**Battery-powered crop-spraying drone, 8 litres**

**Who needs it and why**
- Spraying contractors and village co-operatives treat small, wet or steep plots that tractors can't enter.
- They buy through farm-equipment dealers, carry the drone in a small pickup and work all day with spare packs.

**Goals**
- Carry 8 L (8 kg) of liquid and spray it at any rate from 1.5 to 2.2 L/min.
- Hover for 11 minutes (0.19 h) with a full tank.
- If one rotor stops, come down level and under power.
- Leave no more than 0.25 L in the tank when sprayed out, even tilted by 10 degrees.

**Size and mass**
- Ready to fly: no more than 2.2 m across, blades included.
- Packed: within 1,000 x 900 mm and 550 mm high, by one person without tools.
- Dry, with packs: no more than 20 kg, for two people to lift.
- At least 50 mm clear of the ground everywhere but at the landing gear, for stubble.

**Loads and environment**
- Survive a 3 g landing, fully loaded, on one side only.
- Dust, sun, farm chemicals and a daily hose-down. Motors and their electronics: IPX6.

**Must fit**
- Two of the packs that customers already own: 22.2 V, 22 Ah, 25 C, 70 x 91 x 210 mm, 2.6 kg each. Changed in the field without tools.

**Business**
- 1,000 a year.
- Cost to make: no more than $2,500 without packs.
- Dealers must be able to replace a damaged drive or propeller with hand tools.

# The design

**What the brief means in newtons and watts**

At the brief's limits the drone weighs 20 + 8 = 28 kg, or 275 N. The packs hold 2 x 22.2 V x 22 Ah = 977 Wh. Hovering for 0.19 h must fit in that with some left over. The landing case is 3 x 274.7 = 824 N on one side.

**Lifting 28 kg**

1. **Six rotors of 298 mm radius.** Their discs cover 1.67 m², so the ideal hover power is 275^1.5 / √(2 x 1.225 x 1.67) = 2.25 kW. At about 55% from battery to air, that is 4.1 kW, or 0.78 kWh in 0.19 h: 80% of the packs.
   - Four rotors of this size would need 5.0 kW and nearly empty the packs.
   - Four larger ones could match the area, but can't stay level once one stops. With six, the opposite rotor is throttled back and four carry 69 N each, with their torques in balance.

2. **Direct drive.** A rotor gives 102 N at the motor's peak of 2.64 N m. Hover needs 46 N, so 2.64 x 46/102 = 1.19 N m, against 1.25 rated. With 5% to spare, the motors' heat has to be tested. A reducer would add wear and gain nothing. The shaft runs in two sealed 6900 bearings. I size the structure for 118 N.

3. **Motors 702 mm from the centre.** Neighbouring axes are then also 702 mm apart, which leaves 106 mm between tips. The span is 2 x (702 + 298) = 2,000 mm.

**From 2 m across to a pickup bed**

4. **Arms fold sideways, all the same way round.** The fold is 315 mm from the centre. Folded down, a pod's centre would hang 415 - 387 = 28 mm above the floor, and its radius is 39 mm. Swung sideways by 115 degrees, each pod lies just outside the next arm's hinge, and the footprint is about 880 x 815 mm.

5. **A screwed sleeve locks each fold.** At proof load the fold sees 118 N x 0.387 m = 46 N m. Across a knuckle 29 mm high, that is at least 1.6 kN sideways on a 5 mm pin. So a 45 x 4 trapezoidal sleeve draws the two round end faces together, and they carry the bending. The hinge halves are die-cast A380, so that the knuckle fits under the sleeve. A disc spring gives 1.6 N m of drag; a folded arm on a 10 degree slope pulls with about 0.5 N m.

6. **Blades fold too.** Each turns on a bushed post 26 mm from the rotor's axis. A disc spring holds it with 0.3 N m, and spinning straightens it. Holes in the hub strap uncover the hub screws, so the propeller comes off as a unit.

**Metal arms at this price**

7. **Aluminium, not carbon.** Carbon tubes and plates would be lighter, but the cost aim favours aluminium and the 20 kg limit leaves room for it.
   - Arm tube, 7075, 30 x 1 mm: 118 N x 0.34 m = 40 N m gives 73 MPa at the section with the screw holes.
   - Root tube, 6061, octagonal, 36 mm across flats, 1.5 mm wall: 65 N m at the saddle's edge gives about 65 MPa, even through the 10 mm peg holes.

8. **Saddles between two plates.** Pairs of nylon saddles squeeze each root tube by 0.3 mm; then the plates seat on 41.7 mm aluminium spacers. The screws stay tight when the nylon settles.

**Where 13 kg of liquid and battery go**

9. **Tank between the legs, packs on its deck.** Packs standing on the top plate would reach 529 mm, and the flight controller and a cover on top of that would break the 550 mm limit. Lying down they would fit, but each change would open the body over the boards. Under the body they slide out to the rear. Four clamps carry the tank on the legs, so its weight bypasses the shells.

10. **A floor that drains.** It falls by 12 degrees to a sump. Two hollow baffles break the slosh. The tank is rotomoulded HDPE; its necks are turned and spin-welded on, which keeps slides out of the mould.

11. **Legs and skids of 20 x 1 mm 7075 tube.** On one side each leg takes 412 N. Over a 121 mm sideways offset that is 50 N m, or about 190 MPa with the axial load.

**Getting liquid out evenly**

12. **Four nozzles hang under the rotors**, on the side pair and the front pair of arms, so the downwash carries the spray. A separate boom would need its own folding. Four 110-015 tips pass about 0.64 L/min each at 3.5 bar, 2.5 L/min in all. The pump gives 5 L/min; the job needs 15 W of hydraulic power from a 60 W pump. At 1.5 L/min the tips still see about 1.2 bar.

**Power, heat and water**

13. **Packs in series, 44.4 V.** This halves the current of a parallel pair. Peak is 6 x 45 + 1.4 = 271 A, within the connector's 300 A. Each speed controller sits under its motor and sheds heat through a pad into the motor base. Gaskets, bungs and seals guard the controllers; the stators lie open under vented bells.

**How the pieces are made**

- Canopy and lower shell: injection-moulded ASA, for sun. Holes square to sloping walls are drilled in a jig, so the moulds need no slides there.
- Saddles, sleeves, tee and tank clamps, nozzle mounts, blades: moulded PA6-GF30.
- Hinges, pods, clamp caps, motor bases, bells, leg sockets: die-cast A380, 4,000 or 6,000 a year of each, with draft for the die; seats, threads, holes and bearing bores are machined.
- Plates, pump bracket, battery tray: laser-cut sheet, the tray also bent. No tooling.
- Tubes: sawn and drilled. Hub yokes: milled. Hub straps: stamped.
- Flat gaskets, seals and pads: die-cut; the canopy's foam gasket is laid in place. Collars, bungs, hose clips and skid plugs: compression-moulded EPDM.
- Hinge pins, motor shafts and spacers: turned. Deck: routed laminate. Tank caps and strainer: moulded PP.
- Bought: motor stators and magnet rings, bearings, pump, flow meter, fittings, nozzles, connectors, flight controller and receivers.

**Cables and hoses**

- Two AWG6 wires run from the connector through a grommet to the distribution board.
- AWG12 arm leads run inside the tubes; their slack for folding lies in loose turns.
- A 12 mm suction hose joins tank and pump; 8 mm pressure hoses are tied to legs and arms.

**Assembly and service**

1. Lower shell, leg sockets, bottom plate, boards.
2. Landing gear, then the tank with pump and tray, slid in between the legs.
3. Drives and arms on the bench; then saddles, arms, top plate.
4. Deck, avionics, nozzles, hoses.
5. Canopy, propellers, packs.

A drive is changed as a unit, with its lead.

**Check against the brief**

- 8 L: met; about 9.5 L to the brim, as estimated.
- 1.5 to 2.2 L/min: to be tested. At 2.2 the tips need about 2.6 bar; the pump is rated for 3.5, but perhaps not at that flow.
- 11 minutes: to be tested; on paper it takes 80% of the charge at 28 kg.
- One rotor stopped: to be tested. The 69 N per rotor needs 1.8 N m, above the rated torque, so it's for landing only. With four rotors, yaw can't be steered apart from tilt, so the drone may turn as it comes down.
- Residue: to be tested; about 0.15 L expected.
- Span: met, 2,000 mm of 2,200.
- Packed: met, about 880 x 815 x 493 mm of 1,000 x 900 x 550, without tools.
- Dry mass: the budget is 16.9 kg. Adding up the pieces and wiring gives about 18.3 kg. That is only 8.5% under the 20 kg limit, so it isn't shown until a drone is weighed.
- Ground clearance: met, 63 mm against 50, under the tank's outlet elbow.
- 3 g landing: the leg tube holds, at 190 MPa against about 500 at yield. Unless it spreads, 412 N x 136 mm = 56 N m across a socket's 54 mm flange puts 690 MPa in the 3 mm bottom plate, which yields at 276; the plate has to be worked out and probably stiffened. Clamps and sockets are to be tested.
- IPX6, dust, sun, chemicals and hosing: to be tested, once the windings are sealed and a bung in each root tube keeps water at the fold from the boards; the model has neither.
- Packs: met for size, 140 x 210 mm in a tray of 144 x 212; two straps, a front tab and a rear lip hold them. I assume rear power sockets and built-in protection, which the buyer has to confirm.
- Service with hand tools: met for propellers, missed for drives. A drive means opening the body, and its lead gets its plugs only after it is threaded through the arm, so the dealer has to solder and crimp. Before release, each arm lead must part in plugs inside the tube's outer end, sealed because water gets in at the fold, so that a new drive plugs in with the body shut; whether they fit beside the slack, and whether it lets them be drawn out, has to be tried.
- 1,000 a year at $2,500: not costed; makers have to price the pieces at that volume. The design favours aluminium, sheet parts without tooling and welded necks.

Trade-offs, two of which need a change before release (the model still has no sleeve catches, no arm fuses, no main switch, no sealed windings, no bungs in the root tubes and no plugs inside the arm tubes' outer ends):

- Aluminium costs mass. Full, the drone weighs 24.9 kg by budget but about 26.3 kg by the estimate, which matters wherever 25 kg is a legal limit. If the buyer, still to be asked, sells there, 1.3 kg must come off.
- The sleeves are tightened by hand, so I expect the lower edge of a fold to open slightly at full thrust. What that puts on their nylon threads has to be worked out, and their wear needs a test. An arm that folds in flight could bring the drone down on someone, so each sleeve needs a catch against turning back, proved under vibration with 118 N on the arm. Its shape has to be worked out: it must hold at whatever angle the sleeve comes tight, which 0.1 mm of wear shifts by 9 degrees, open by hand, and clear the next arm's pod when folded.
- No fuse lies in a rotor's feed; the packs' own protection must act. A shorted arm lead could catch fire first, so each arm needs its own fuse. It must carry 45 A for seconds, yet break the packs' short-circuit current at up to 50.4 V before the AWG12 lead overheats; its type, and room for six on the distribution board, have to be worked out. There is no main switch: only pulling a battery plug isolates the drone. Hands reach it among the rotors, so the radio's motor stop must first end the throttle pulses, and the rotors must have run down. That isn't enough: a main switch within reach from outside the rotors has to be added.

design.py (build123d, millimetres) builds the pieces and their assembly, and ends with product, the parts list, where each made piece names the folder of its shop programs. Its other words: bodies: what moves as one, the first standing still; joins: how the copies of a body hold; joints: a tree, each at 0 in the pose drawn; stops: copies that meet at the end of a range; order: each copy with the way it comes from, and how far; show: about six seconds of the product at work; carries: the load of its use; yearly: how many are made in a year; spec: the ratings, loads, sizes and flows of such a product; drives: what moves each axis; tools: tool points with their payload; balances: it walks, flies, swims or balances; harnesses: wires and cables with their ends, holds and runs, cut to length; tolerances: datums, sizes and fits that matter, by piece. Part 1 of 4:

FILE: design.py
"""Crop-spraying hexacopter, 8 litres: six folding arms, direct-drive rotors, four nozzles."""

import math
from functools import cache

from build123d import *


# Layout. The filler is the front (-y); arm 1 points along +x.
ARM_Z = 415
MOTOR_R = 702
ARMS = range(1, 7)
ARM_STEP = 60
SPRAY_ARMS = (1, 4, 5, 6)
PROP_ANGLE = 95

# Shells
SHELL_WALL, SHELL_DRAFT = 2.5, 2.5
BELLY_Z, CHINE_Z, CHINE_ANGLE = 370, 382, 58
SIDE_FACE, SIDE_HALF = 158, 39
END_FACE, END_HALF = 168, 32
NOSE_Y, WAIST = 175, (137, 54)
BOSS_TOP, BOSS_SLOPE = 446, 10
LAP_H, LAP_GAP = 2, 0.15
BEAD_H, BEAD_GAP = 1.4, 1  # the gasket in the lap, free and squeezed
ARM_HOLE_D, COLLAR_D = 46, 53
CANOPY_SCREW_Z = 421
TAB_W, TAB_T, TAB_TOP = 10, 4, 426
BELLY_BOSSES = [(x, y) for x in (-30, 30) for y in (-128, 128)]
GROMMET, MAIN_GROMMET = (88, 22, 5), (-82, 34, 15)  # x, hole and bore; the plugs pass the hole
LEG_WINDOW_D, LEG_WINDOW_OUT = 31, 5.5
# Crown: y, height of the ridge, then (x, z) of the top panel's edge, the cheek's foot and the flank.
CROWN = [
    (-182, 425, (66, 433), (80, 428), (170, 392)),
    (-146, 448, (74, 451), (88, 445), (170, 414)),
    (-100, 470, (70, 467), (83, 457), (170, 422)),
    (-50, 486, (73, 479), (84, 471), (170, 430)),
    (0, 493, (72, 483), (84, 479), (170, 430)),
    (50, 490, (70, 481), (83, 476), (170, 427)),
    (100, 477, (66, 471), (80, 463), (170, 424)),
    (146, 458, (68, 455), (84, 449), (170, 422)),
    (182, 438, (64, 438), (80, 432), (170, 405)),
]
# Hollows in each flank: outline of the floor, a point on it, its fall outward and its rise rearward.
LEDGE = ([(109, -116), (140, -124), (146, -20), (134, 46), (107, 42), (121, -4), (109, -12)], (122, -14, 452), 4, 6)
SCOOP = ([(76, 24), (108, 6), (101, 46), (112, 84), (76, 72)], (80, 24, 471), 20, -3)
DENT_DRAFT, DENT_H = 25, 16

# Centre frame
PLATE_T, TOP_T, PLATE_GAP, DECK_T = 3, 2, 42, 2
BOTTOM_Z = ARM_Z - PLATE_GAP / 2 - PLATE_T
TOP_Z = ARM_Z + PLATE_GAP / 2
DECK_Z = TOP_Z + TOP_T
PLATE_R, PLATE_HALF, PLATE_CORNER = 148, 32, 6
WELL_R, DECK_R = 72, 82
SADDLE_X, SADDLE_L, SADDLE_W = 115, 64, 62
SADDLE_BOLTS = [(SADDLE_X + x, y) for x in (-25, 25) for y in (-24.5, 24.5)]
PEG_D, SADDLE_PEG_D = 5, 10
LIMITER_D, LIMITER_BORE, SADDLE_SQUEEZE = 7, 4.5, 0.3
ROOT_BAND, SADDLE_BAND = 0.14, 0.07  # plus or minus, on each flat of the root tube and each face of the saddle's floor
STANDOFF_H, BOARD_T = 10, 1.6
BOARD_Z = BOTTOM_Z + STANDOFF_H
PDB_R, MAIN_LAND_Y, SIGNAL_SOCKET_Y = 48, 7, -12.3
CLIP_SCREW, LEAD_CLIP_D, LEAD_CLIP_W, LEAD_CLIP_T = (-28, 13), 15, 9.5, 1.2
PDB_HOLES = [(x, y) for x in (-35, 35) for y in (-20, 20)]
MODULE_Y, MODULE_SIZE = -121, (38, 40)
MODULE_HOLES = [(x, y) for x in (-15, 15) for y in (-16, 16)]
MAIN_WINDOW = [(-82, -14), (-21, -14), (-14, -19), (15, -19), (15, 19), (-14, 19), (-21, 14), (-82, 14)]  # no metal lies under the main lead or its lands
PUMP_WINDOW_AT, PUMP_WINDOW = (57, 33), (22, 20)
SCALLOP_R, WINDOW_CORNER = 112, 5
DECK_SCREW_R, KEY_HOLE_D = 85, 6.5
DECK_SLOT_AT, DECK_SLOT = (58, -14), (12, 22)
FC_AT, FC_SIZE = (0, -14), (72, 46, 16)
GPS_AT, GPS_D, GPS_H = (0, 100), 62, 20
DECK_TONGUE = (17, 114)  # carries the compass away from the power wiring
RADIO_AT, RADIO_SIZE = (-16, -60), (36, 22, 10)
TAPE = (30, 20, 3)

# Arms; x runs outward from the centre of the body.
ROOT_AF, ROOT_WALL, ROOT_FROM, ROOT_TO = 36, 1.5, 82, 294
TUBE_D, TUBE_WALL, TUBE_FROM, TUBE_TO = 30, 1, 331, 662
HINGE_FROM, FOLD_X, HINGE_TO = 262, 315, 371
ROOT_SCREW_X, TUBE_SCREW_X = 270, 362
ROOT_SCREW_Z, TUBE_SCREW_Z, PEG_HOLE_D = 22, 18, 3.2
PIVOT_Y, FOLD_ANGLE = 11, 115
LUG_R, LUG_HALF, LUG_SLOT, LUG_PLAY = 7.5, 9, 2.4, 0.25
FORK_GAP, FORK_HALF, SEAT_STOCK, SEAT_CUTTER = 0.4, 14.5, 0.3, (45, 2)
WEB_CORE_AT, WEB_CORE_D, WEB_CORE_L = (7.6, 13.2), 4, 13
PIN_D, PIN_HEAD_D, PIN_PLAY, PIN_THREAD, PIN_KEY = 5, 6.5, 0.05, 6, 3
# Disc springs: outside, bore, thickness, free height, squeeze.
FOLD_SPRING = (15, 5.2, 0.7, 1.25, 0.4)  # 780 N, so that the fold drags with 1.6 N m
BOND_GAP, ROOT_GAP, ROOT_CORNER = 0.15, 0.2, 4  # glue lines
BAND_X, BAND_W, BAND_DEPTH = (280, 355), 2, 0.6
HEAD_R, NECK_R = 20.8, 18.6
THREAD_D, THREAD_PITCH, SLEEVE_TURNS = 45, 4, 10  # stub trapezoidal thread 45 x 4
THREAD_DEPTH, THREAD_TIP, THREAD_ANGLE, THREAD_PLAY = 1.6, 1.7, 30, 0.2
MALE_RELIEF, FEMALE_RELIEF = (295, 301), (314, 320)
SLEEVE_FROM, SLEEVE_TO, SLEEVE_D, SLEEVE_FLUTES = 297, 340, 51, 18
DRAG_X, DRAG_BORE, DRAG_CORD, DRAG_GROOVE = 335, 35, 1.5, (35.3, 2)  # O-ring 35 x 1.5
BUNG_L, BUNG_NOSE, BUNG_BORE, BUNG_PRESS = 5, 4, 9.4, 0.4
LEAD_HOLE_D, LEAD_HOLE_Z = 12, -8.3

# Drive; the origin is where the motor's axis crosses the arm's.
POD_D, POD_FLOOR, POD_WALL, POD_DRAFT = 78, -22, 2.5, 2
GASKET_T, GASKET_GAP, STOP_D, CLAMP_GAP = 1.5, 1.2, 5.4, 0.4
CLAMP_FROM, CLAMP_TO, CLAMP_R = -86, TUBE_TO - MOTOR_R, 18
CLAMP_SCREWS = [(x, y) for x in (-76, -54) for y in (-20.5, 20.5)]
EAR_W, EAR_DOWN, EAR_UP = 9, 9, 12
KEY_SCREW_X, KEY_SCREW_Z, KEY_SCREW_HOLE_D = -65, -19.5, 3.2  # the screw that sets the pod upright on its tube
COLUMN_R, COLUMN_D, COLUMN_SEAT = 31.5, 8, -20
NOZZLE_SCREWS, NOZZLE_TAP = [(0, -19), (0, 19)], 8
BASE_T, POST_D = 3, 28
BEARING_BORE, BEARING_D, BEARING_W, BEARING_Z = 10, 22, 6, (8, 26)  # bearing 6900
POST_TOP = BEARING_Z[1] + BEARING_W
STATOR_D, STATOR_H, STATOR_Z, COIL_OVER = 62, 15, 14, 3
MOTOR_D, RING_BORE, RING_Z = 69.4, 66.6, (7, 36)
BELL_TOP, HUB_Z, HUB_D, HUB_PCD = 41, 44, 31, 23
SHAFT_HEAD_D, SPACER_D, SPACER_BORE = 13, 12, 10.2
# Each bearing has one tight ring: the upper its inner (k5), the lower its outer (N6). The other two slide (g5, H6)
SHAFT_PRESS, INNER_PRESS, OUTER_PRESS, RING_SLIDE = 0.02, 0.004, 0.016, 0.01
WAVE_SPRING = (21.7, 17, 0.3, 1.5, 0.5)  # as the disc springs; its three waves preload the bearings with 35 N
STATOR_PIN, STATOR_PIN_R, STATOR_PIN_Z = (2, 5), 15.4, 18
ESC_D, ESC_Z, ESC_TAP, THERMAL_T = 66, -1.6, 6.5, 2
ESC_HOLES = [(0, -28), (0, 28)]
PHASE_X, PHASE_PITCH, PHASE_WIRE_D, ARM_LAND_X = 25, 6, 3.5, -15.5

# Propeller
PROP_R, PROP_PITCH, PIVOT_R = 298, 224, 26
PROOF_THRUST = 118  # newtons; 15% over the 102 that one rotor gives at its peak torque
YOKE_T, YOKE_R, EYE_R, STRAP_T = 5, 17, 15, 2
BUSH_BORE, BUSH_D, BUSH_L, BUSH_PRESS = 10, 12, 6, 0.05
ROOT_T, WASHER_T, WASHER_D = 6.2, 1, 21
BLADE_SPRING = (20, 10.2, 0.5, 1.15, 0.3)  # DIN 2093 C 20: 200 N, so that a blade drags with 0.3 N m
BLADE_Z = HUB_Z + YOKE_T + WASHER_T + ROOT_T / 2
POST_H = ROOT_T + 2 * WASHER_T + BLADE_SPRING[3] - BLADE_SPRING[4]  # the strap seats on the posts
STRAP_Z = HUB_Z + YOKE_T + POST_H
# Blade: distance from the pivot, leading edge, trailing edge, thickness, share of the full pitch angle.
BLADE = [
    (1, 14.5, -14.5, 6.0, 0),
    (9, 15, -15.5, 6.0, 0.02),
    (17, 15.5, -18, 6.2, 0.12),
    (32, 16, -26, 6.2, 0.5),
    (47, 17, -37, 5.9, 0.85),
    (62, 17, -39, 5.3, 1),
    (152, 14, -28, 3.2, 1),
    (PROP_R - PIVOT_R, 9, -13, 1.8, 1),
]
BLADE_STEP = 15
BLADE_CONE = 2  # the blade rises as lift and centrifugal pull together would set it, which unloads its neck
BLADE_SWING = [-103, 122]
EDGE_LAND = 0.8

# Landing gear; lengths along a leg count from the skid's axis.
GEAR_D, GEAR_WALL, SPLAY, LEG_Y = 20, 1, 20, 65
SKID_X, SKID_L = 247, 580
CUSHION_D, CUSHION_BORE, CUSHION_L = 36, 19, 198
SKID_Z = CUSHION_D / 2
LEG_TOP = (BOTTOM_Z - SKID_Z) / math.cos(math.radians(SPLAY))
LEG_FROM, LEG_STOP = 11, 9
SOCKET_D, SOCKET_L, SOCKET_T, SOCKET_BOLT, SOCKET_FLAT = 27, 42, 6, 35, 13.2
SOCKET_BORE = GEAR_D + 0.15
SOCKET_SCREWS = [(-6, -19), (-6, 19), (-21, 0)]
TEE_D, TEE_HALF, TEE_H, TEE_GAP, TEE_BOLT, TEE_BOSS_H, TEE_PEG = 26, 25, 42, 0.4, 17, 7, 30
TEE_BEAD = (28, 5)
TANK_CLAMP_AT, PLUG_CLAMP_AT, HOSE_CLIP_AT = 242, 322, 333
RING_D, RING_H, RING_EAR_X, RING_EAR_Y, RING_SCREW_Z = 26, 32, 16.5, 5, 8
RING_PARTING = -3
FOOT_DROP, FOOT_T, FOOT_W, FOOT_REACH = 5, 4.5, 22, 31
FOOT_PEG, FOOT_PEG_D = (-4, 7), 3  # keeps the power socket from turning
CLIP_H, CLIP_SPAN, CLIP_TURN, CLIP_WALL = 10, 27, 35, 2.5
CLIP_STRETCH = 1

# Tank
TANK_WALL, TANK_R = 3, 9
TANK_DECK, TANK_TOP, TANK_SEAM = 260, 276, 250
SUMP_Z, SUMP_HALF, OUTLET_Y, FLOOR_FALL = 120, 32, -80, 12  # the floor falls to the sump from all sides
BAFFLE, BAFFLE_X, BAFFLE_TOP = (56, 20), 74, 236  # two hollow walls rise from the floor
# Each lobe by its plan (x, y), side view (y, z) and front view (x, z); right halves where it is symmetric.
TANK_BODY = (
    [(72, -172), (121, -124), (121, 118), (84, 190)],
    [(-172, 168), (OUTLET_Y - SUMP_HALF, SUMP_Z), (OUTLET_Y + SUMP_HALF, SUMP_Z),
     (190, SUMP_Z + (190 - OUTLET_Y - SUMP_HALF) * math.tan(math.radians(FLOOR_FALL))), (190, TANK_DECK), (-172, TANK_DECK)],
    [(SUMP_HALF, SUMP_Z), (121, 168), (121, TANK_DECK)],
)
TANK_NOSE = (
    [(23, -272), (52, -244), (80, -128)],
    [(-272, 222), (-166, 160), (-128, 160), (-128, 279), (-158, 279), (-272, 255)],
    [(38, 160), (80, 204), (80, 279)],
)
TANK_SHOULDER = (
    [(79, -166), (124, -126), (124, 119), (99, 168), (79, 168)],
    [(-166, 236), (168, 236), (168, 264), (150, TANK_TOP), (-148, TANK_TOP), (-166, 264)],
    [(79, 236), (124, 236), (124, 262), (112, TANK_TOP), (79, TANK_TOP)],
)
TANK_EAR_W, TANK_EAR_ROOT, TANK_EAR_X, TANK_EAR_TOP = 50, 92, 146, 284
NECK_AT, NECK_TILT, NECK_D, NECK_H, NECK_BORE, NECK_PITCH = (0, -219, 266), 12, 88, 15, 68, 6
# The filler has a trapezoidal thread 88 x 6 with 0.8 of play on its diameter
NECK_DEPTH, NECK_PLAY, NECK_TIP, CAP_TIP = 2, 0.4, 3.1, 2.2
NECK_L, SPIGOT_WALL, RUN_OUT, SEAT_STEP = 14, 2, 6, 0.6
CAP_D, CAP_H, CAP_WALL, CAP_GRIPS = 98, 19, 2.5, 12
FILLER_SEAL_T, OUTLET_SEAL_T, SEAL_GAP = 6, 5, 4.2
STRAINER_D, STRAINER_T, STRAINER_H, STRAINER_RIM = 73, 1.5, 36, SEAL_GAP - 0.3
FILTER_D, FILTER_T = 25, 0.3
VENT_D, VENT_STEM, VENT_SEAT_T, VENT_HOLE_R = 14, 2.5, 2, 4
OUTLET_D, OUTLET_Z, OUTLET_BORE, OUTLET_PITCH = 40, SUMP_Z - NECK_L, 21, 3  # M40 x 3
OUTLET_CAP_H, OUTLET_BOSS_H, PORT_D, PORT_PITCH = 18, 8, 13.16, 25.4 / 19  # G1/4
FILLER_SEAL, OUTLET_SEAL = (NECK_D + 2 * NECK_PLAY, STRAINER_D + 1), (OUTLET_D + 2 * NECK_PLAY, OUTLET_BORE)  # sprung in behind the caps' threads
PAD_D, PAD_H, INSERT_D, INSERT_L, INSERT_PRESS = 22, 4, 7, 8, 0.1  # the inserts' knurls, which melt deeper into the wall, are left out
FLOAT_HOLE_D = 6  # under wide washers, these take up the scatter of the tank's shrinkage
TRAY_SCREWS = [(x, y) for x in (-54, 54) for y in (-96, 136)]
BRACKET_SCREWS = [(-20, -8), (20, -8), (-56, 130), (56, 130)]

# Battery
SHEET_T, BEND_R = 2, 2
TRAY_Z = TANK_DECK + PAD_H
TRAY_W, TRAY_L, TRAY_H = 148, 256, 14
TRAY_SLOT, TRAY_SLOTS, TRAY_SLOT_STEP = (44, 10), 9, (60, 22)
STOP_W, STOP_RELIEF, STOP_PLAY, STOP_H = 80, 3, 1, (20, 11)  # the packs are pushed to a tab in front and drop behind a lip at the rear
PACK, PACK_Y, MAT_T = (70, 210, 91), 20, 3
PACK_Z = TRAY_Z + SHEET_T + MAT_T
BALANCE_SOCKET, BALANCE_Z = (25, 7, 5.8), 28  # JST XH 9
STRAP_Y, WEBBING = (-45, 85), (25, 1.5)

# Spray circuit
HOSE_D, SUCTION_D, FITTING_D, FITTING_L, COLLET_L = 8, 12, 14, 22, 12
SPRAY_BAR = 3.5
BRACKET_Z = -PAD_H - SHEET_T  # the heights of bracket and pump count from the tank's sloping floor
BRACKET = [(-74, -20), (34, -20), (34, 60), (68, 116), (68, 142), (-68, 142), (-68, 116), (-34, 60), (-74, 18)]
BRACKET_WINDOWS = [((0, 21), (44, 34)), ((0, 76), (40, 30)), ((0, 120), (70, 22))]
PUMP_Y, PUMP_SIZE, PUMP_PORT_Y, ELBOW_H = 36, (76, 123, 52), 56, 18
PUMP_Z = BRACKET_Z - PUMP_SIZE[2] / 2
ELBOW_X = PUMP_SIZE[0] / 2 + ELBOW_H
PUMP_SCREWS = [(x, y) for x in (-18, 18) for y in (48, 100)]
METER_Y, METER_L, METER_D, METER_SCREWS = 8, 52, 34, [(-10, 0), (10, 0)]
MOUNT_TO, MOUNT_D, MOUNT_FLANGE = -82, 19, (47, 4)
ROD_D, ROD_WALL, ROD_Z = 14, 0.5, (-48, -200)
INLET_Z, INLET_ANGLE, INLET_SEAT, INLET_KNEE = -63, 45, 17, 9
INLET_D, INLET_PITCH, INLET_STUD = 9.73, 25.4 / 28, 8  # G1/8
VALVE_Z, NOZZLE_Z, NOZZLE_CAP_H = -217, -239, 15
STUB_L, TIP_AF, TIP_FLANGE, TIP_SEAL_T, TIP_SEAL_GAP, CAP_GAP = 9, 13, 2, 2, 1.6, 1
TIP_Z = NOZZLE_Z - STUB_L - CAP_GAP + TIP_FLANGE

# Supply: two 6-cell packs in series; amps in hover with a full tank
VOLTS, ARM_AMPS, PUMP_AMPS = 44.4, 12.5, 1.4
PEAK_AMPS = 45  # of one arm, for seconds

# Holes for metric screws
CLEAR = {3: 3.4, 4: 4.5}
CLINCH_HOLE = {3: 4.2, 4: 5.4}
WIDE_WASHER = (12, 4.3, 1)  # ISO 7093 M4


def tan(degrees):
    return math.tan(math.radians(degrees))


def turned(point, degrees):
    """A point of the plan, turned about the origin."""
    c, s = math.cos(math.radians(degrees)), math.sin(math.radians(degrees))
    return (point[0] * c - point[1] * s, point[0] * s + point[1] * c)


def on_arms(points):
    return [turned(p, ARM_STEP * (k - 1)) for k in ARMS for p in points]


def both_sides(half):
    """A whole outline from its right half."""
    return [*half, *((-x, y) for x, y in reversed(half) if abs(x) > 1e-6)]


def inset(points, by):
    """An anticlockwise outline with each side moved inward."""
    moved = []
    for a, b, c in zip(points[-1:] + points[:-1], points, points[1:] + points[:1]):
        n, m = ((Vector(q) - Vector(p)).normalized().rotate(Axis.Z, 90) for p, q in ((a, b), (b, c)))
        corner = Vector(b) + (n + m) * (by / (1 + n.dot(m)))
        moved.append((corner.X, corner.Y))
    return moved


def regular(apothem, sides):
    return [turned((apothem, apothem * tan(180 / sides)), 360 / sides * k) for k in range(sides)]


def oblong(size, at=(0, 0)):
    return [(at[0] + i * size[0] / 2, at[1] + j * size[1] / 2) for i, j in ((-1, -1), (1, -1), (1, 1), (-1, 1))]


def outline(points, plane=Plane.XY, radius=0):
    with BuildSketch(plane) as sketch:
        Polygon(*points, align=None)
        if radius:
            fillet(sketch.vertices(), radius)
    return sketch.sketch


def spun(points, axis=Axis.Z):
    """A body of revolution: points are (r, z) about Z, (x, r) about X and (r, y) about Y."""
    with BuildPart() as part:
        revolve(outline(points, Plane.XZ if axis == Axis.Z else Plane.XY), axis)
    return part.part


def peg(d, z0, z1, taper=0.0):
    """A round post, d across at z0, that narrows toward z1."""
    return spun([(0, z0), (d / 2, z0), (d / 2 - abs(z1 - z0) * tan(taper), z1), (0, z1)])


def ring(outside, bore, z0, z1):
    return spun([(bore / 2, z0), (outside / 2, z0), (outside / 2, z1), (bore / 2, z1)])


def prism(points, z0, z1, taper=0.0, plane=Plane.XY, radius=0):
    """An outline carried from z0 to z1 along the plane's normal, narrowing by its draft."""
    with BuildPart() as part:
        extrude(outline(points, plane.offset(z0), radius), z1 - z0, dir=plane.z_dir)
        if taper:
            sides = part.faces().filter_by(Axis(plane.origin, plane.z_dir), reverse=True)
            draft(sides, plane.offset(z0), math.copysign(taper, taper * (z1 - z0)))
    return part.part


CUT, KEEP = Mode.SUBTRACT, Mode.INTERSECT
UP = (Align.CENTER, Align.CENTER, Align.MIN)
ALONG_X, ALONG_Y, FLIP = Rot(0, 90, 0), Rot(-90, 0, 0), Rot(180, 0, 0)


# ---------------------------------------------------------------- shells

END_CORNERS = [turned((END_FACE, y), ARM_STEP) for y in (-END_HALF, END_HALF)]
REAR_QUARTER = [WAIST, *END_CORNERS, (0, NOSE_Y)]
PLAN = both_sides([*((x, -y) for x, y in reversed(REAR_QUARTER)), (SIDE_FACE, -SIDE_HALF), (SIDE_FACE, SIDE_HALF), *REAR_QUARTER])
SOCKET_X = SKID_X - (BOTTOM_Z - SKID_Z) * tan(SPLAY)


def canopy_screws():
    """Where the eight screws bear on the canopy's wall, z pointing out of it."""
    places = []
    for a, b, share in ((WAIST, END_CORNERS[0], 0.45), (END_CORNERS[1], (0, NOSE_Y), 0.45)):
        at = Vector(a) + (Vector(b) - Vector(a)) * share
        out = (Vector(b) - Vector(a)).normalized().rotate(Axis.Z, -90)
        at -= out * (CANOPY_SCREW_Z - ARM_Z) * tan(SHELL_DRAFT)
        for i in (-1, 1):
            for j in (-1, 1):
                way = (i * out.X, j * out.Y, tan(SHELL_DRAFT))
                places.append(Plane((i * at.X, j * at.Y, CANOPY_SCREW_Z), (-way[1], way[0], 0), way))
    return places


def dent(shape, wall):
    points, through, fall, rise = shape
    floor = Plane(through, (1, 0, -tan(fall)), (tan(fall), -tan(rise), 1))
    flat = [floor.to_local_coords(Vector(x, y, through[2] - (x - through[0]) * tan(fall) + (y - through[1]) * tan(rise))) for x, y in points]
    return prism(inset([(p.X, p.Y) for p in flat], -wall * tan(45 - DENT_DRAFT / 2)), -wall, DENT_H, -DENT_DRAFT, floor)


@cache
def canopy_skin(wall=0.0):
    """The canopy as a solid, or with a wall the room under it."""
    below = 1 if wall else 0
    with BuildPart() as brow:
        slope = [(SIDE_FACE + 5, ARM_Z), (SIDE_FACE + 5, BOSS_TOP - 5 * tan(BOSS_SLOPE)), (SIDE_FACE - 40, BOSS_TOP + 40 * tan(BOSS_SLOPE))]
        add(prism(inset(both_sides(slope), wall), -80, 80, plane=Plane.XZ))
        add(prism(inset(both_sides([(WAIST[1] + 12, ARM_Z - 5), (WAIST[1] - 12, BOSS_TOP + 20)]), wall), -200, 200, plane=Plane.YZ), mode=KEEP)
    with BuildPart() as part:
        for y, ridge, edge, cheek, flank in CROWN:
            with BuildSketch(Plane.XZ.offset(-y)):
                Polygon(*inset(both_sides([(flank[0], BELLY_Z), flank, cheek, edge, (0, ridge)]), wall * (1 + (y / 400) ** 2)), align=None)
        loft()
        add(brow.part)
        add(prism(inset(PLAN, wall - below * tan(SHELL_DRAFT)), ARM_Z - below, ARM_Z + 90, SHELL_DRAFT), mode=KEEP)
        hollows = dent(LEDGE, wall) + dent(SCOOP, wall)
        add([hollows, hollows.mirror(Plane.YZ)], mode=CUT)
    return part.part


@cache
def belly_skin(wall=0.0):
    """The lower shell as a solid, or with a wall the room in it."""
    with BuildPart() as part:
        chine = CHINE_Z + 0.55 * wall
        edge = inset(PLAN, wall + (ARM_Z - chine) * tan(SHELL_DRAFT))
        add(prism(edge, chine, ARM_Z + LAP_H + (1 if wall else 0), -SHELL_DRAFT))
        add(prism(edge, chine, BELLY_Z + wall, CHINE_ANGLE))
    return part.part


def arm_face(k):
    return SIDE_FACE if k in (1, 4) else END_FACE


def on_arm(k):
    return Rot(0, 0, ARM_STEP * (k - 1)) * Pos(0, 0, ARM_Z)


def arm_holes():
    return [on_arm(k) * ALONG_X * peg(ARM_HOLE_D, arm_face(k) - 8, arm_face(k) + 4) for k in ARMS]


def leg_window(i, j):
    return Pos(i * (SOCKET_X + LEG_WINDOW_OUT), j * LEG_Y) * peg(LEG_WINDOW_D, BELLY_Z - 1, CHINE_Z + 3, 1)


def belly_windows():
    """Openings for the leg sockets and the two grommets."""
    return [*(leg_window(i, j) for i, j in LEGS), *(Pos(x, 0) * peg(hole, BELLY_Z - 1, BELLY_Z + SHELL_WALL) for x, hole, _ in (GROMMET, MAIN_GROMMET))]


def canopy_rebate():
    """The canopy laps over the lower shell's lip"""
    return prism(inset(PLAN, SHELL_WALL / 2), ARM_Z - 1, ARM_Z + LAP_H + BEAD_GAP, 1)


@cache
def canopy_moulding():
    with BuildPart() as part:
        add(canopy_skin())
        add(canopy_skin(SHELL_WALL), mode=CUT)
        add([canopy_rebate(), *arm_holes()], mode=CUT)
    return part.part


def make_canopy():
    with BuildPart() as part:
        add(canopy_moulding())
        with Locations(*canopy_screws()):
            Cylinder(CLEAR[3] / 2, 8, mode=CUT)
    return part.part


@cache
def belly_fittings():
    """Tabs for the canopy's screws and bosses for the bottom plate"""
    tabs = []
    for screw in canopy_screws():
        out = Vector(screw.z_dir.X, screw.z_dir.Y, 0).normalized()
        seam = screw.origin + out * (CANOPY_SCREW_Z - ARM_Z) * tan(SHELL_DRAFT)
        level = Plane((seam.X, seam.Y, 0), out, (0, 0, 1))
        face = SHELL_WALL + 0.05
        rows = [(CHINE_Z + 1, 2, face + TAB_T + 1, TAB_W + 1.5), (ARM_Z, 2, face + TAB_T + 0.5, TAB_W + 0.4)]
        tip = [(ARM_Z, face, *rows[1][2:]), (TAB_TOP, face + (TAB_TOP - ARM_Z) * tan(SHELL_DRAFT), face + TAB_T + 0.3, TAB_W)]
        with BuildPart() as tab:
            for pair in (rows, tip):
                loft([outline(oblong((b - a, w), (-(a + b) / 2, 0)), level.offset(z)) for z, a, b, w in pair], ruled=True)
            foot = rows[0]
            loft([outline(oblong((b - a, w), (-(a + b) / 2, 0)), level.offset(z)) for z, a, b, w in ((CHINE_Z - 2, 6.5, foot[2] + 0.05, foot[3] + 0.1), foot)], ruled=True)
        tabs.append(tab.part)
    with BuildPart() as boss:
        add(peg(7.6, BELLY_Z + 1, BOTTOM_Z, 1))
        for turn in (0, 90):
            add(prism(oblong((14, 1.5)), BELLY_Z + 1, BELLY_Z + 11, 1), rotation=(0, 0, turn))
        add(peg(2.3, BOTTOM_Z, BELLY_Z + SHELL_WALL, 0.6), mode=CUT)
    return [*tabs, *(Pos(x, y) * boss.part for x, y in BELLY_BOSSES)]


@cache
def lower_shell_moulding():
    with BuildPart() as part:
        add(belly_skin())
        with BuildSketch(Plane.XY.offset(ARM_Z)):
            Polygon(*inset(PLAN, -3), align=None)
            Polygon(*inset(PLAN, SHELL_WALL / 2 + LAP_GAP), align=None, mode=CUT)
        extrude(amount=LAP_H + 1, mode=CUT)
        add(belly_skin(SHELL_WALL), mode=CUT)
        add(belly_fittings())
        add([*arm_holes(), *belly_windows()], mode=CUT)
        for k in ARMS:
            with Locations(on_arm(k) * Pos(arm_face(k), 0)):
                Box(12, ARM_HOLE_D + 2, LAP_H + 1, align=UP, mode=CUT)
    return part.part


def make_lower_shell():
    with BuildPart() as part:
        add(lower_shell_moulding())
        with Locations(*canopy_screws()):
            Cylinder(2, 18, mode=CUT)
    return part.part


def gasket_bead(k):
    """The bead that is laid in the canopy's rebate from the collar of arm k to the next"""
    half = ARM_HOLE_D / 2 + 0.2
    between = [(half / tan(ARM_STEP / 2), half), (2 * NOSE_Y, half), turned((2 * NOSE_Y, -half), ARM_STEP)]
    with BuildPart() as part:
        with BuildSketch():
            add(outline(inset(PLAN, SHELL_WALL / 2 + 0.05)))
            add(outline(inset(PLAN, SHELL_WALL)), mode=CUT)
            add(outline([turned(corner, ARM_STEP * (k - 1)) for corner in between]), mode=KEEP)
        extrude(amount=BEAD_H / 2, both=True)
    return part.part


def make_side_gasket():
    return gasket_bead(1)


def make_end_gasket():
    return gasket_bead(2)


def leg_seal(j):
    """The sealant that fills the lower shell's window round a leg socket"""
    with BuildPart() as part:
        add(leg_window(1, j))
        add(belly_skin(), mode=KEEP)
        add([belly_skin(SHELL_WALL), on_leg(1, j, LEG_TOP) * socket_barrel()], mode=CUT)
    return part.part


def make_leg_seal_lh():
    return leg_seal(-1)


def make_leg_seal_rh():
    return leg_seal(1)


def make_arm_collar():
    with BuildPart() as part:
        add(spun([(0, -6), (ARM_HOLE_D / 2 - 0.5, -6), (ARM_HOLE_D / 2 + 0.3, -5), (ARM_HOLE_D / 2 + 0.3, 0), (COLLAR_D / 2, 0), (COLLAR_D / 2, 1.5), (ARM_HOLE_D / 2, 4), (0, 4)]))
        add(prism(regular(ROOT_AF / 2 - 0.2, 8), -6, 4, radius=ROOT_CORNER), mode=CUT)
    return part.part


# ---------------------------------------------------------------- centre frame

PLATE_ENDS = on_arms([(PLATE_R, -PLATE_HALF), (PLATE_R, PLATE_HALF)])
PLATE_QUARTER = [PLATE_ENDS[1], (SOCKET_X + 11, LEG_Y - 15), *PLATE_ENDS[2:4]]
BOTTOM_PLATE = both_sides([*((x, -y) for x, y in reversed(PLATE_QUARTER)), *PLATE_QUARTER])
TOP_PLATE = on_arms([(PLATE_R, -PLATE_HALF), (PLATE_R, PLATE_HALF), *(turned((SCALLOP_R, y), ARM_STEP / 2) for y in (-14, 14))])
DECK = both_sides([regular(DECK_R, 6)[n] for n in (4, 5, 0)] + [(DECK_TONGUE[0], (2 * DECK_R - DECK_TONGUE[0]) * tan(30)), DECK_TONGUE])
DECK_SCREWS = [turned((DECK_SCREW_R, 0), a) for a in (30, 150, 210, 330)]
LEG_SCREWS = [(i * (SOCKET_X + x), j * LEG_Y + y) for i in (1, -1) for j in (-1, 1) for x, y in SOCKET_SCREWS]
STANDOFFS = [*PDB_HOLES, *((x, MODULE_Y + y) for x, y in MODULE_HOLES)]
# Each plate: outline, windows, holes by diameter.
PLATES = {
    "bottom": (BOTTOM_PLATE, [MAIN_WINDOW, oblong(PUMP_WINDOW, PUMP_WINDOW_AT)],
               {3.2: BELLY_BOSSES, CLINCH_HOLE[3]: STANDOFFS, CLEAR[4]: LEG_SCREWS, CLINCH_HOLE[4]: on_arms(SADDLE_BOLTS)}),
    "top": (TOP_PLATE, [regular(WELL_R, 12)], {CLINCH_HOLE[3]: DECK_SCREWS, CLEAR[4]: on_arms(SADDLE_BOLTS), KEY_HOLE_D: STANDOFFS[5::2]}),
    "deck": (DECK, [oblong(DECK_SLOT, DECK_SLOT_AT)], {CLEAR[3]: DECK_SCREWS}),
}


def flat_plate(edge, windows, holes, thickness):
    with BuildPart() as part:
        with BuildSketch():
            add(outline(edge, radius=PLATE_CORNER))
            for window in windows:
                add(outline(window, radius=WINDOW_CORNER), mode=CUT)
            for d, places in holes.items():
                with Locations(*places):
                    Circle(d / 2, mode=CUT)
        extrude(amount=thickness)
    return part.part


def make_bottom_plate():
    return flat_plate(*PLATES["bottom"], PLATE_T)


def make_top_plate():
    return flat_plate(*PLATES["top"], TOP_T)


def make_deck():
    return flat_plate(*PLATES["deck"], DECK_T)


def saddle_trough():
    half = [*ROOT_SECTION[0][6:], (ROOT_AF / 2 + 0.2, 0)]
    return prism(both_sides(half), SADDLE_X - 2 * SADDLE_L, SADDLE_X + 2 * SADDLE_L, plane=Plane.YZ)


def make_arm_saddle():
    """One of the two that squeeze a root tube between the plates; its peg keeps the tube from pulling out."""
    foot, top = -PLATE_GAP / 2, -CLAMP_GAP
    with BuildPart() as part:
        add(prism(both_sides([(8.7, foot), (-foot, -8.7), (0.2 - foot, 0)]), 0, PLATE_R, plane=Plane.YZ))
        add(prism(oblong((SADDLE_L, SADDLE_W), (SADDLE_X, 0)), top, foot, 1), mode=KEEP)
        add(prism(oblong((SADDLE_L, SADDLE_W), (SADDLE_X, 0)), top, top - 3, 1, radius=5))
        for x in (SADDLE_BOLTS[0][0], SADDLE_X, SADDLE_BOLTS[2][0]):
            add(prism(oblong((2.4, 2 * SADDLE_BOLTS[1][1]), (x, 0)), top, foot, 0.8))
        with Locations(*SADDLE_BOLTS):
            add(peg(12, top, foot, 1))
            add(peg(LIMITER_D + 0.1, top, foot, -0.5), mode=CUT)
        add(saddle_trough(), mode=CUT)
        add(Pos(SADDLE_X, 0) * peg(SADDLE_PEG_D - 0.15, -ROOT_AF / 2, ROOT_WALL - ROOT_AF / 2, 5))
    return part.part


def make_saddle_spacer():
    """Dowels two saddles together; once they are squeezed, the plates seat on it and the screw's pull goes through metal."""
    return ring(LIMITER_D, LIMITER_BORE, 0, PLATE_GAP - SADDLE_SQUEEZE)


def make_grommet(hole, lead):
    """It is slit, and closed round its lead; the slit is left out"""
    bore, groove, rim = lead / 2, hole / 2, hole / 2 + 2
    return spun([(bore + 1.5, -2), (rim, -2), (rim, 0), (groove, 0), (groove, SHELL_WALL), (rim - 1, SHELL_WALL), (groove - 0.5, SHELL_WALL + 2),
                 (bore + 1.5, SHELL_WALL + 2), (bore, SHELL_WALL), (bore, 0)])


def make_lead_clip():
    """A P-clip under the distribution board takes the main lead's pull off its lands"""
    centre = Pos(0, 0, -LEAD_CLIP_T - LEAD_CLIP_D / 2) * ALONG_X
    with BuildPart() as part:
        add(centre * peg(LEAD_CLIP_D + 2 * LEAD_CLIP_T, -LEAD_CLIP_W / 2, LEAD_CLIP_W / 2))
        with Locations((0, 0, -2 * LEAD_CLIP_T)):
            Box(LEAD_CLIP_W, CLIP_SCREW[1] + 4, 2 * LEAD_CLIP_T, align=(Align.CENTER, Align.MIN, Align.MIN))
        add(centre * peg(LEAD_CLIP_D, -LEAD_CLIP_W, LEAD_CLIP_W), mode=CUT)
        with Locations((0, CLIP_SCREW[1])):
            Hole(CLEAR[3] / 2, 2 * LEAD_CLIP_T)
    return part.part


# Sockets of the flight controller: place from its middle, way out, pins.
FC_SOCKETS = {
    "outputs": ((FC_SIZE[0] / 2, 0), 0, 10),
    "power": ((20, -FC_SIZE[1] / 2), -90, 4),
    "radio": ((-FC_SIZE[0] / 2, -10), 180, 5),
    "satellite": ((-FC_SIZE[0] / 2, 10), 180, 4),
}


def gh_mouth(at, z, turn, pins):
    """The mouth of a JST GH socket."""
    return Pos(*at, z) * Rot(0, 0, turn) * prism(oblong((6, 1.25 * pins + 1.7)), -2.3, 2.3)


def make_flight_controller():
    with BuildPart() as part:
        add(prism(oblong(FC_SIZE), 0, FC_SIZE[2], radius=4))
        chamfer(part.edges().group_by(Axis.Z)[-1], 1.5)
        add([gh_mouth(at, FC_SIZE[2] / 2, turn, pins) for at, turn, pins in FC_SOCKETS.values()], mode=CUT)
    return part.part


def make_satellite_receiver():
    with BuildPart() as part:
        Cylinder(GPS_D / 2, GPS_H, align=UP)
        fillet(part.edges().group_by(Axis.Z)[-1], 8)
        add(gh_mouth((-GPS_D / 2, 0), FC_SIZE[2] / 2, 180, 4), mode=CUT)
    return part.part


def make_radio_receiver():
    with BuildPart() as part:
        add(prism(oblong(RADIO_SIZE), 0, RADIO_SIZE[2], radius=2))
        for x, turn in ((-10, -45), (4, 0)):
            add(Pos(x, 2 - RADIO_SIZE[1] / 2, 7) * Rot(0, 0, turn) * ALONG_Y * peg(2.5, -42, 0))
        add(gh_mouth((-RADIO_SIZE[0] / 2, 0), RADIO_SIZE[2] / 2, 180, 5), mode=CUT)
    return part.part


def make_damping_tape():
    return prism(oblong(TAPE), 0, TAPE[2])


def bare_board(edge, holes):
    with BuildPart() as part:
        extrude(edge, BOARD_T)
        with Locations(*holes):
            Hole(1.6, BOARD_T)
    return part.part


def make_distribution_board():
    return bare_board(outline(regular(PDB_R, 12)), [*PDB_HOLES, CLIP_SCREW])


def make_power_module():
    return bare_board(outline(oblong(MODULE_SIZE), radius=3), MODULE_HOLES)


def make_speed_controller():
    with BuildSketch() as edge:
        Circle(ESC_D / 2)
        with PolarLocations(COLUMN_R + 5, 4, 45):
            SlotCenterToCenter(10, COLUMN_D + 2, mode=CUT)
        with Locations((PHASE_X, 0)), GridLocations(0, PHASE_PITCH, 1, 3):
            Circle(1.05, mode=CUT)
    return bare_board(edge.sketch, ESC_HOLES)


PHASE_WELL = oblong((8.5, 2 * PHASE_PITCH + 7), (PHASE_X, 0))
PHASE_SEAL = inset(PHASE_WELL, -BUNG_PRESS)
THERMAL_PAD = [(-17, -19), (12, -19), (32.5, -11), (32.5, 11), (12, 19), (-17, 19)]


def make_thermal_pad():
    """Carries the controller's heat to the motor base, and seals round the bearing's bore and the well of the motor leads."""
    with BuildPart() as part:
        add(prism(THERMAL_PAD, 0, THERMAL_T, radius=3))
        add(prism(PHASE_WELL, 0, THERMAL_T, radius=2.5), mode=CUT)
    return part.part


# ---------------------------------------------------------------- arms

ROOT_SECTION = (regular(ROOT_AF / 2, 8), regular(ROOT_AF / 2 - ROOT_WALL, 8))
PIVOT = Pos(FOLD_X, PIVOT_Y)


def make_root_tube():
    with BuildPart() as part:
        add(prism(ROOT_SECTION[0], ROOT_FROM, ROOT_TO, plane=Plane.YZ, radius=ROOT_CORNER))
        add(prism(ROOT_SECTION[1], ROOT_FROM, ROOT_TO, plane=Plane.YZ, radius=ROOT_CORNER - ROOT_WALL), mode=CUT)
        with Locations((SADDLE_X, 0)):
            Hole(SADDLE_PEG_D / 2, ROOT_AF)
        with Locations((ROOT_SCREW_X, 0)):
            Hole(PEG_HOLE_D / 2, ROOT_AF)
    return part.part


def make_arm_tube():
    with BuildPart() as part:
        add(ALONG_X * ring(TUBE_D, TUBE_D - 2 * TUBE_WALL, TUBE_FROM, TUBE_TO))
        with Locations((TUBE_SCREW_X, 0)):
            Hole(PEG_HOLE_D / 2, TUBE_D)
        add(Pos(MOTOR_R + KEY_SCREW_X, 0) * peg(KEY_SCREW_HOLE_D, 0, -TUBE_D), mode=CUT)
    return part.part


def lug(length, turn, r=LUG_R):
    """An upright bar that is round about the fold's pin and runs away from it at an angle."""
    flare = r + length * tan(1)
    with BuildPart() as part:
        with BuildSketch(Plane(PIVOT * Rot(0, 0, turn))):
            Circle(r)
            Polygon(turned((0, -r), -1), (length, -flare), (length, flare), turned((0, r), 1), align=None)
        extrude(amount=THREAD_D / 2 + 2, both=True)
    return part.part


def band(half, taper):
    """A layer of the knuckle, so high each way at the pin, that widens outward by its draft."""
    edge = [(half + x * tan(taper), FOLD_X + x) for x in (-25, 25)]
    return prism([(x, z) for z, x in both_sides(edge)], -THREAD_D, 0, plane=Plane.XZ)


# The pin's shoulder presses a disc spring against the upper lug, and the lug presses a friction washer against the fork.
SPRING_SEAT, LUG_SEAT, FORK_SEAT = LUG_SLOT / 2 + SEAT_STOCK, LUG_HALF - SEAT_STOCK, LUG_HALF + FORK_GAP + SEAT_STOCK
PIN_SHOULDER, PIN_END = SPRING_SEAT - FOLD_SPRING[3] + FOLD_SPRING[4], FORK_HALF - 0.1
CUTTER_X = SEAT_CUTTER[0] / 2 - LUG_R - 0.5
PIN_NOTCH = PIN_HEAD_D / 2 + 0.6


def milled_seat(way, z):
    """What the disc cutter takes above z, coming from outboard (way 1) or inboard (-1)."""
    return PIVOT * Pos(way * CUTTER_X, 0) * peg(SEAT_CUTTER[0], z, z + SEAT_CUTTER[1])


def relief(way):
    """The wedge beside the pin that each half gives up so that the arm can fold; its face is the stop."""
    reach = 20
    return PIVOT * prism([(0, 0), (way * reach, reach * tan(90 - FOLD_ANGLE / 2)), (0, reach)], -THREAD_D, THREAD_D)


MALE_ROOT, FEMALE_ROOT = THREAD_D / 2 - THREAD_DEPTH, THREAD_D / 2 + THREAD_PLAY
# Where each thread's groove crosses +y; tightened, the loaded flanks touch.
MALE_GROOVE = MALE_RELIEF[1] - 2
FEMALE_GROOVE = MALE_GROOVE - 1.5 * THREAD_PITCH + 0.15


def thread_turn(root, way, pitch, depth, tip):
    """One turn of a trapezoidal section about z, which widens outward (way 1) or inward (-1) from its tip at the radius root."""
    flank = tip / 2 + depth * tan(THREAD_ANGLE / 2)
    with BuildPart() as turn:
        with BuildLine() as path:
            Helix(pitch, pitch, root)
        sweep(outline([(root, -tip / 2), (root + way * depth, -flank), (root + way * depth, flank), (root, tip / 2)], Plane.XZ), path.line, is_frenet=True)
    return turn.part


def thread_groove(root, way, start, turns):
    """Turns of the sleeve thread's groove."""
    turn = thread_turn(root, way, THREAD_PITCH, THREAD_DEPTH + 0.3, THREAD_TIP)
    return [Plane.YZ.offset(start + n * THREAD_PITCH) * turn for n in range(turns)]


@cache
def inner_hinge_casting():
    r, gap = THREAD_D / 2, band(LUG_HALF + FORK_GAP, 1)
    with BuildPart() as webs:
        add(lug(FOLD_X - ROOT_TO, 180))
        add(spun([(ROOT_TO, 0), (ROOT_TO, HEAD_R - 1), (FOLD_X, HEAD_R - 1), (FOLD_X, 0)], Axis.X), mode=KEEP)
        add(gap, mode=CUT)
    with BuildPart() as fork:
        add(lug(FOLD_X - ROOT_TO, 180))
        add(spun([(ROOT_TO, 0), (ROOT_TO, HEAD_R + 0.2), (FOLD_X + 8, HEAD_R - 0.3), (FOLD_X + 8, 0)], Axis.X), mode=KEEP)
        add(band(FORK_HALF, -1), mode=KEEP)
        add(gap, mode=CUT)
    with BuildPart() as swing:
        add(lug(20, FOLD_ANGLE, LUG_R + LUG_PLAY))
        add(gap, mode=KEEP)
        add(lug(20, 0, PIN_NOTCH))
    with BuildPart() as part:
        add(spun([(HINGE_FROM, 0), (HINGE_FROM, 21.4), (HINGE_FROM + 1, 21.9), (278, 22.15), (278.5, 22.9), (MALE_RELIEF[0], 23.2), (MALE_RELIEF[0], r + 0.6),
                  (FOLD_X - 1.3, r + 0.3), (FOLD_X, r - 1), (FOLD_X, 17.2), (ROOT_TO, 16), (ROOT_TO, 0)], Axis.X))
        add(prism(regular(ROOT_AF / 2 - 0.6, 8), ROOT_TO, HINGE_FROM, -1, Plane.YZ, ROOT_CORNER), mode=CUT)
        add(webs.part)
        add([relief(-1), swing.part], mode=CUT)
        add(fork.part)
        with Locations(*(Pos(ROOT_TO, WEB_CORE_AT[0], i * WEB_CORE_AT[1]) * ALONG_X for i in (-1, 1))):
            add(peg(WEB_CORE_D, 0, WEB_CORE_L, 2), mode=CUT)
    return part.part


def root_socket():
    return prism(regular(ROOT_AF / 2 + ROOT_GAP, 8), HINGE_FROM, ROOT_TO, plane=Plane.YZ, radius=ROOT_CORNER + ROOT_GAP)


def make_inner_hinge():
    with BuildPart() as part:
        add(inner_hinge_casting())
        a, b = MALE_RELIEF
        add(spun([(a, 25), (a, MALE_ROOT - 0.15), (b, MALE_ROOT - 0.15), (b, THREAD_D / 2), (FOLD_X, THREAD_D / 2), (FOLD_X, 25)], Axis.X), mode=CUT)
        for turn in thread_groove(MALE_ROOT, 1, MALE_GROOVE, 5):
            add(turn, mode=CUT)
        add([root_socket(), milled_seat(1, FORK_SEAT - SEAT_CUTTER[1])], mode=CUT)
        add(ALONG_X * ring(SLEEVE_D, 2 * (ROOT_SCREW_Z - BAND_DEPTH), BAND_X[0] - BAND_W, BAND_X[0]), mode=CUT)
        with Locations(PIVOT):
            add([peg(PIN_D, 0, FORK_HALF + 1), peg(PIN_HEAD_D, 0, -FORK_HALF - 1)], mode=CUT)
        with Locations((ROOT_SCREW_X, 0)):
            Hole(1.5, THREAD_D)
    return part.part


TUBE_SEAT_R = TUBE_D / 2 + BOND_GAP

@cache
def outer_hinge_casting():
    way = TUBE_D / 2 - TUBE_WALL - 0.1
    with BuildPart() as slot:
        add(band(LUG_SLOT / 2, -1))
        split(bisect_by=Plane.YZ.offset(FOLD_X + LUG_R + 2), keep=Keep.BOTTOM)
    with BuildPart() as tongue:
        add(lug(TUBE_FROM - FOLD_X, 0))
        add(band(LUG_HALF, 1), mode=KEEP)
        add(slot.part, mode=CUT)
        add(ALONG_X * peg(2 * HEAD_R - 0.5, FOLD_X - 8, TUBE_FROM), mode=KEEP)
    with BuildPart() as swing:
        add(lug(20, 180 - FOLD_ANGLE, LUG_R + LUG_PLAY))
        add(band(FORK_HALF + FORK_GAP, -1), mode=KEEP)
        add(band(LUG_HALF, 1), mode=CUT)
        add(lug(20, 180, PIN_NOTCH))
    with BuildPart() as part:
        add(spun([(FOLD_X, 16.8), (FOLD_X, HEAD_R - 0.2), (TUBE_FROM, HEAD_R), (TUBE_FROM, NECK_R), (354, NECK_R - 0.25), (354.5, NECK_R - 0.4), (HINGE_TO - 1, NECK_R - 0.6),
                  (HINGE_TO, NECK_R - 1.3), (HINGE_TO, TUBE_SEAT_R - 0.2), (TUBE_FROM, TUBE_SEAT_R - 0.8), (TUBE_FROM, way), (TUBE_FROM - 3, way + 0.6), (TUBE_FROM - 3, 16.4)], Axis.X))
        add([relief(1), swing.part], mode=CUT)
        add(tongue.part)
    return part.part


def make_outer_hinge():
    root, width = DRAG_GROOVE
    with BuildPart() as part:
        add(outer_hinge_casting())
        add(spun([(TUBE_FROM, 0), (TUBE_FROM, TUBE_SEAT_R), (HINGE_TO - 0.5, TUBE_SEAT_R), (HINGE_TO, TUBE_SEAT_R + 0.5), (HINGE_TO, 0)], Axis.X), mode=CUT)
        add(ALONG_X * ring(2 * HEAD_R, root, DRAG_X - width / 2, DRAG_X + width / 2), mode=CUT)
        add(ALONG_X * ring(2 * HEAD_R, 2 * (TUBE_SCREW_Z + 0.3 - BAND_DEPTH), BAND_X[1] - BAND_W, BAND_X[1]), mode=CUT)
        add([milled_seat(-1, LUG_SEAT), milled_seat(-1, SPRING_SEAT - SEAT_CUTTER[1])], mode=CUT)
        with Locations(PIVOT):
            add([peg(PIN_D, 0, LUG_HALF + 1), peg(PIN_HEAD_D, 0, -LUG_HALF - 1)], mode=CUT)
        with Locations((TUBE_SCREW_X, 0)):
            Hole(1.5, THREAD_D)
    return part.part


def make_hinge_pin():
    """A shoulder screw: its head is the journal in the lower lugs, its M5 end is screwed into the fork"""
    r, head, crest, runout = (PIN_D - PIN_PLAY) / 2, (PIN_HEAD_D - PIN_PLAY) / 2, PIN_D / 2, PIN_END - PIN_THREAD
    with BuildPart() as part:
        add(spun([(0, -PIN_END), (head, -PIN_END), (head, PIN_SHOULDER), (r, PIN_SHOULDER), (r, runout - 0.5), (crest, runout),
                  (crest, PIN_END - 0.4), (crest - 0.4, PIN_END), (0, PIN_END)]))
        add(prism(regular(PIN_KEY / 2, 6), -PIN_END, PIN_KEY - PIN_END), rotation=(0, 0, 30), mode=CUT)
        add(peg(PIN_KEY, -PIN_END, PIN_KEY + 1 - PIN_END), mode=CUT)
    return part.part


def make_drag_ring():
    """An O-ring under the sleeve's tail, which keeps the sleeve from shaking loose"""
    with BuildPart() as part:
        Torus((DRAG_BORE + DRAG_CORD) / 2, DRAG_CORD / 2)
    return part.part


@cache
def lock_sleeve_moulding():
    r = SLEEVE_D / 2
    with BuildPart() as part:
        add(spun([(SLEEVE_FROM, HEAD_R + 1), (SLEEVE_FROM, r + 0.2), (TUBE_FROM + 1, r - 0.3), (TUBE_FROM + 4, r - 3.2), (SLEEVE_TO, r - 4.3), (SLEEVE_TO, NECK_R + 0.2),
                  (TUBE_FROM + 0.8, NECK_R + 0.3), (TUBE_FROM, NECK_R + 0.6), (TUBE_FROM, HEAD_R + 0.2), (SLEEVE_FROM + 0.6, HEAD_R + 0.52)], Axis.X))
        flute = ALONG_X * Pos(r + 7.6, 0) * peg(16, SLEEVE_FROM + 5, TUBE_FROM + 4, -0.8)
        add([Rot(360 / SLEEVE_FLUTES * n, 0, 0) * flute for n in range(SLEEVE_FLUTES)], mode=CUT)
    return part.part


def make_lock_sleeve():
    with BuildPart() as part:
        add(lock_sleeve_moulding())
        add(ALONG_X * peg(2 * FEMALE_ROOT + 0.2, *FEMALE_RELIEF), mode=CUT)
        for turn in thread_groove(FEMALE_ROOT, -1, FEMALE_GROOVE, 6):
            add(turn, mode=CUT)
    return part.part


def make_lead_bung():
    """Stops the tube's end; its nose seals the leads into the pod's wall"""
    with BuildPart() as part:
        add(peg(TUBE_D - 2 * TUBE_WALL + BUNG_PRESS, 0, -BUNG_L, 0.6))
        with Locations((-LEAD_HOLE_Z, 0)):
            add(peg(LEAD_HOLE_D + BUNG_PRESS, 0, BUNG_NOSE, 0.6))
            add(peg(BUNG_BORE, BUNG_NOSE, -BUNG_L, -0.6), mode=CUT)  # the sealant between the leads is left out
    return part.part


# ---------------------------------------------------------------- drives

COLUMNS = [turned((COLUMN_R, 0), 45 + 90 * n) for n in range(4)]
HUB_SCREWS = [turned((HUB_PCD / 2, 0), 45 + 90 * n) for n in range(4)]


def tube_seat():
    with BuildPart() as part:
        add(ALONG_X * peg(TUBE_D, CLAMP_FROM - 60, CLAMP_TO + 1))
        split(bisect_by=Plane((CLAMP_TO, 0, -TUBE_D / 2), z_dir=(-1, 0, tan(1))))
    return part.part


def clamp_half(ear, to, gap):
    """The upper half of a tube clamp, with four ears."""
    with BuildPart() as part:
        add(ALONG_X * peg(2 * CLAMP_R, CLAMP_FROM, to))
        add(prism(oblong((to - CLAMP_FROM, 60), ((to + CLAMP_FROM) / 2, 0)), gap, 20, POD_DRAFT), mode=KEEP)
        for x, y in CLAMP_SCREWS[1::2]:
            add(prism(oblong((EAR_W, 2 * y + EAR_W), (x, 0)), gap, ear, POD_DRAFT, radius=4))
    return part.part


def pod_columns(z0, z1, draft):
    return [Rot(0, 0, 45 + 90 * n) * prism(oblong((16, COLUMN_D), (COLUMN_R + 4, 0)), z0, z1, draft, radius=3.9) for n in range(4)]


@cache
def motor_pod_casting():
    floor = POD_FLOOR + POD_WALL
    with BuildPart() as room:
        add(peg(POD_D - 2 * POD_WALL - 1, -GASKET_GAP, floor, POD_DRAFT + 0.3))
        fillet(room.edges().filter_by(GeomType.CIRCLE).group_by(Axis.Z)[0], 1.5)
        add(pod_columns(-GASKET_GAP, floor - 1, -POD_DRAFT), mode=CUT)
        with Locations(*NOZZLE_SCREWS):
            add(peg(8.6, floor - 1, floor + 7.5, 3), mode=CUT)
    with BuildPart() as part:
        add(peg(POD_D, -GASKET_GAP, POD_FLOOR, POD_DRAFT))
        fillet(part.edges().filter_by(GeomType.CIRCLE).group_by(Axis.Z)[0], 2.5)
        add(FLIP * clamp_half(EAR_DOWN, -30, GASKET_GAP))
        add(Pos(KEY_SCREW_X, 0) * peg(9, -TUBE_D / 2, KEY_SCREW_Z, 8))
        add([room.part, tube_seat()], mode=CUT)
        with Locations(*COLUMNS):
            add(peg(6.8, POD_FLOOR, COLUMN_SEAT, 5), mode=CUT)
    return part.part


def make_motor_pod():
    with BuildPart() as part:
        add(motor_pod_casting())
        with Locations(*COLUMNS):
            Hole(CLEAR[3] / 2, 30)
        with Locations(*CLAMP_SCREWS):
            Hole(1.5, EAR_DOWN + 1)
        with Locations(*NOZZLE_SCREWS):
            add(peg(3, POD_FLOOR, POD_FLOOR + NOZZLE_TAP), mode=CUT)
        add(Pos(KEY_SCREW_X, 0) * peg(3, 0, KEY_SCREW_Z), mode=CUT)
        add(Pos(0, 0, LEAD_HOLE_Z) * ALONG_X * peg(LEAD_HOLE_D, CLAMP_TO - 1, CLAMP_TO + 8), mode=CUT)
    return part.part


@cache
def clamp_cap_casting():
    with BuildPart() as part:
        add(clamp_half(EAR_UP, CLAMP_TO - 1, CLAMP_GAP))
        add(tube_seat(), mode=CUT)
        add(prism(oblong((10, 18), ((CLAMP_SCREWS[0][0] + CLAMP_SCREWS[2][0]) / 2, 0)), 8, 20, -4, radius=3), mode=CUT)
    return part.part


def make_clamp_cap():
    with BuildPart() as part:
        add(clamp_cap_casting())
        with Locations(*CLAMP_SCREWS):
            Hole(CLEAR[3] / 2, EAR_UP + 1)
    return part.part


def make_pod_gasket():
    with BuildPart() as opening:
        add(peg(POD_D - 2 * POD_WALL - 2, 0, GASKET_T))
        with PolarLocations(COLUMN_R, 4, 45):
            Cylinder(6, 2 * GASKET_T, mode=CUT)
    with BuildPart() as part:
        add(peg(POD_D, 0, GASKET_T))
        add(opening.part, mode=CUT)
        with Locations(*COLUMNS):
            Hole(STOP_D / 2 + 0.1, GASKET_T)
    return part.part


WAVE_SEAT = BEARING_Z[1] - WAVE_SPRING[3] + WAVE_SPRING[4]


@cache
def motor_base_casting(stock=0.5):
    """The pod's lid and the stator's post; the speed controller hangs under it."""
    post, seat, upper = POST_D / 2 - 0.02 + stock, (BEARING_D - OUTER_PRESS) / 2 - stock, (BEARING_D + RING_SLIDE) / 2 - stock
    lean = 0.7 * stock
    with BuildPart() as part:
        add(spun([(12.5, 0), (POD_D / 2, 0), (POD_D / 2 - 0.1, BASE_T - 0.6), (POD_D / 2 - 0.7, BASE_T), (17, BASE_T), (16, BASE_T + 1), (15.6, STATOR_Z + stock), (post + lean, STATOR_Z + stock),
                  (post - lean / 2, POST_TOP + stock), (upper, POST_TOP + stock), (upper - lean, WAVE_SEAT + stock), (9.5, WAVE_SEAT + stock),
                  (9.9, BEARING_Z[0] + BEARING_W - stock), (seat - lean, BEARING_Z[0] + BEARING_W - stock), (seat, BEARING_Z[0] + stock), (12, BEARING_Z[0] - 1)]))
        with Locations(*COLUMNS):
            add([peg(8, BASE_T - 1, 6, 3), peg(STOP_D, 0, -GASKET_GAP, 3)])  # the stops limit the gasket's squeeze
        with Locations(*ESC_HOLES):
            add([peg(8, BASE_T - 1, 7, 3), peg(7, 0, ESC_Z, 5)])
        add(prism(PHASE_WELL, 0, BASE_T, -5, radius=2.5), mode=CUT)
    return part.part
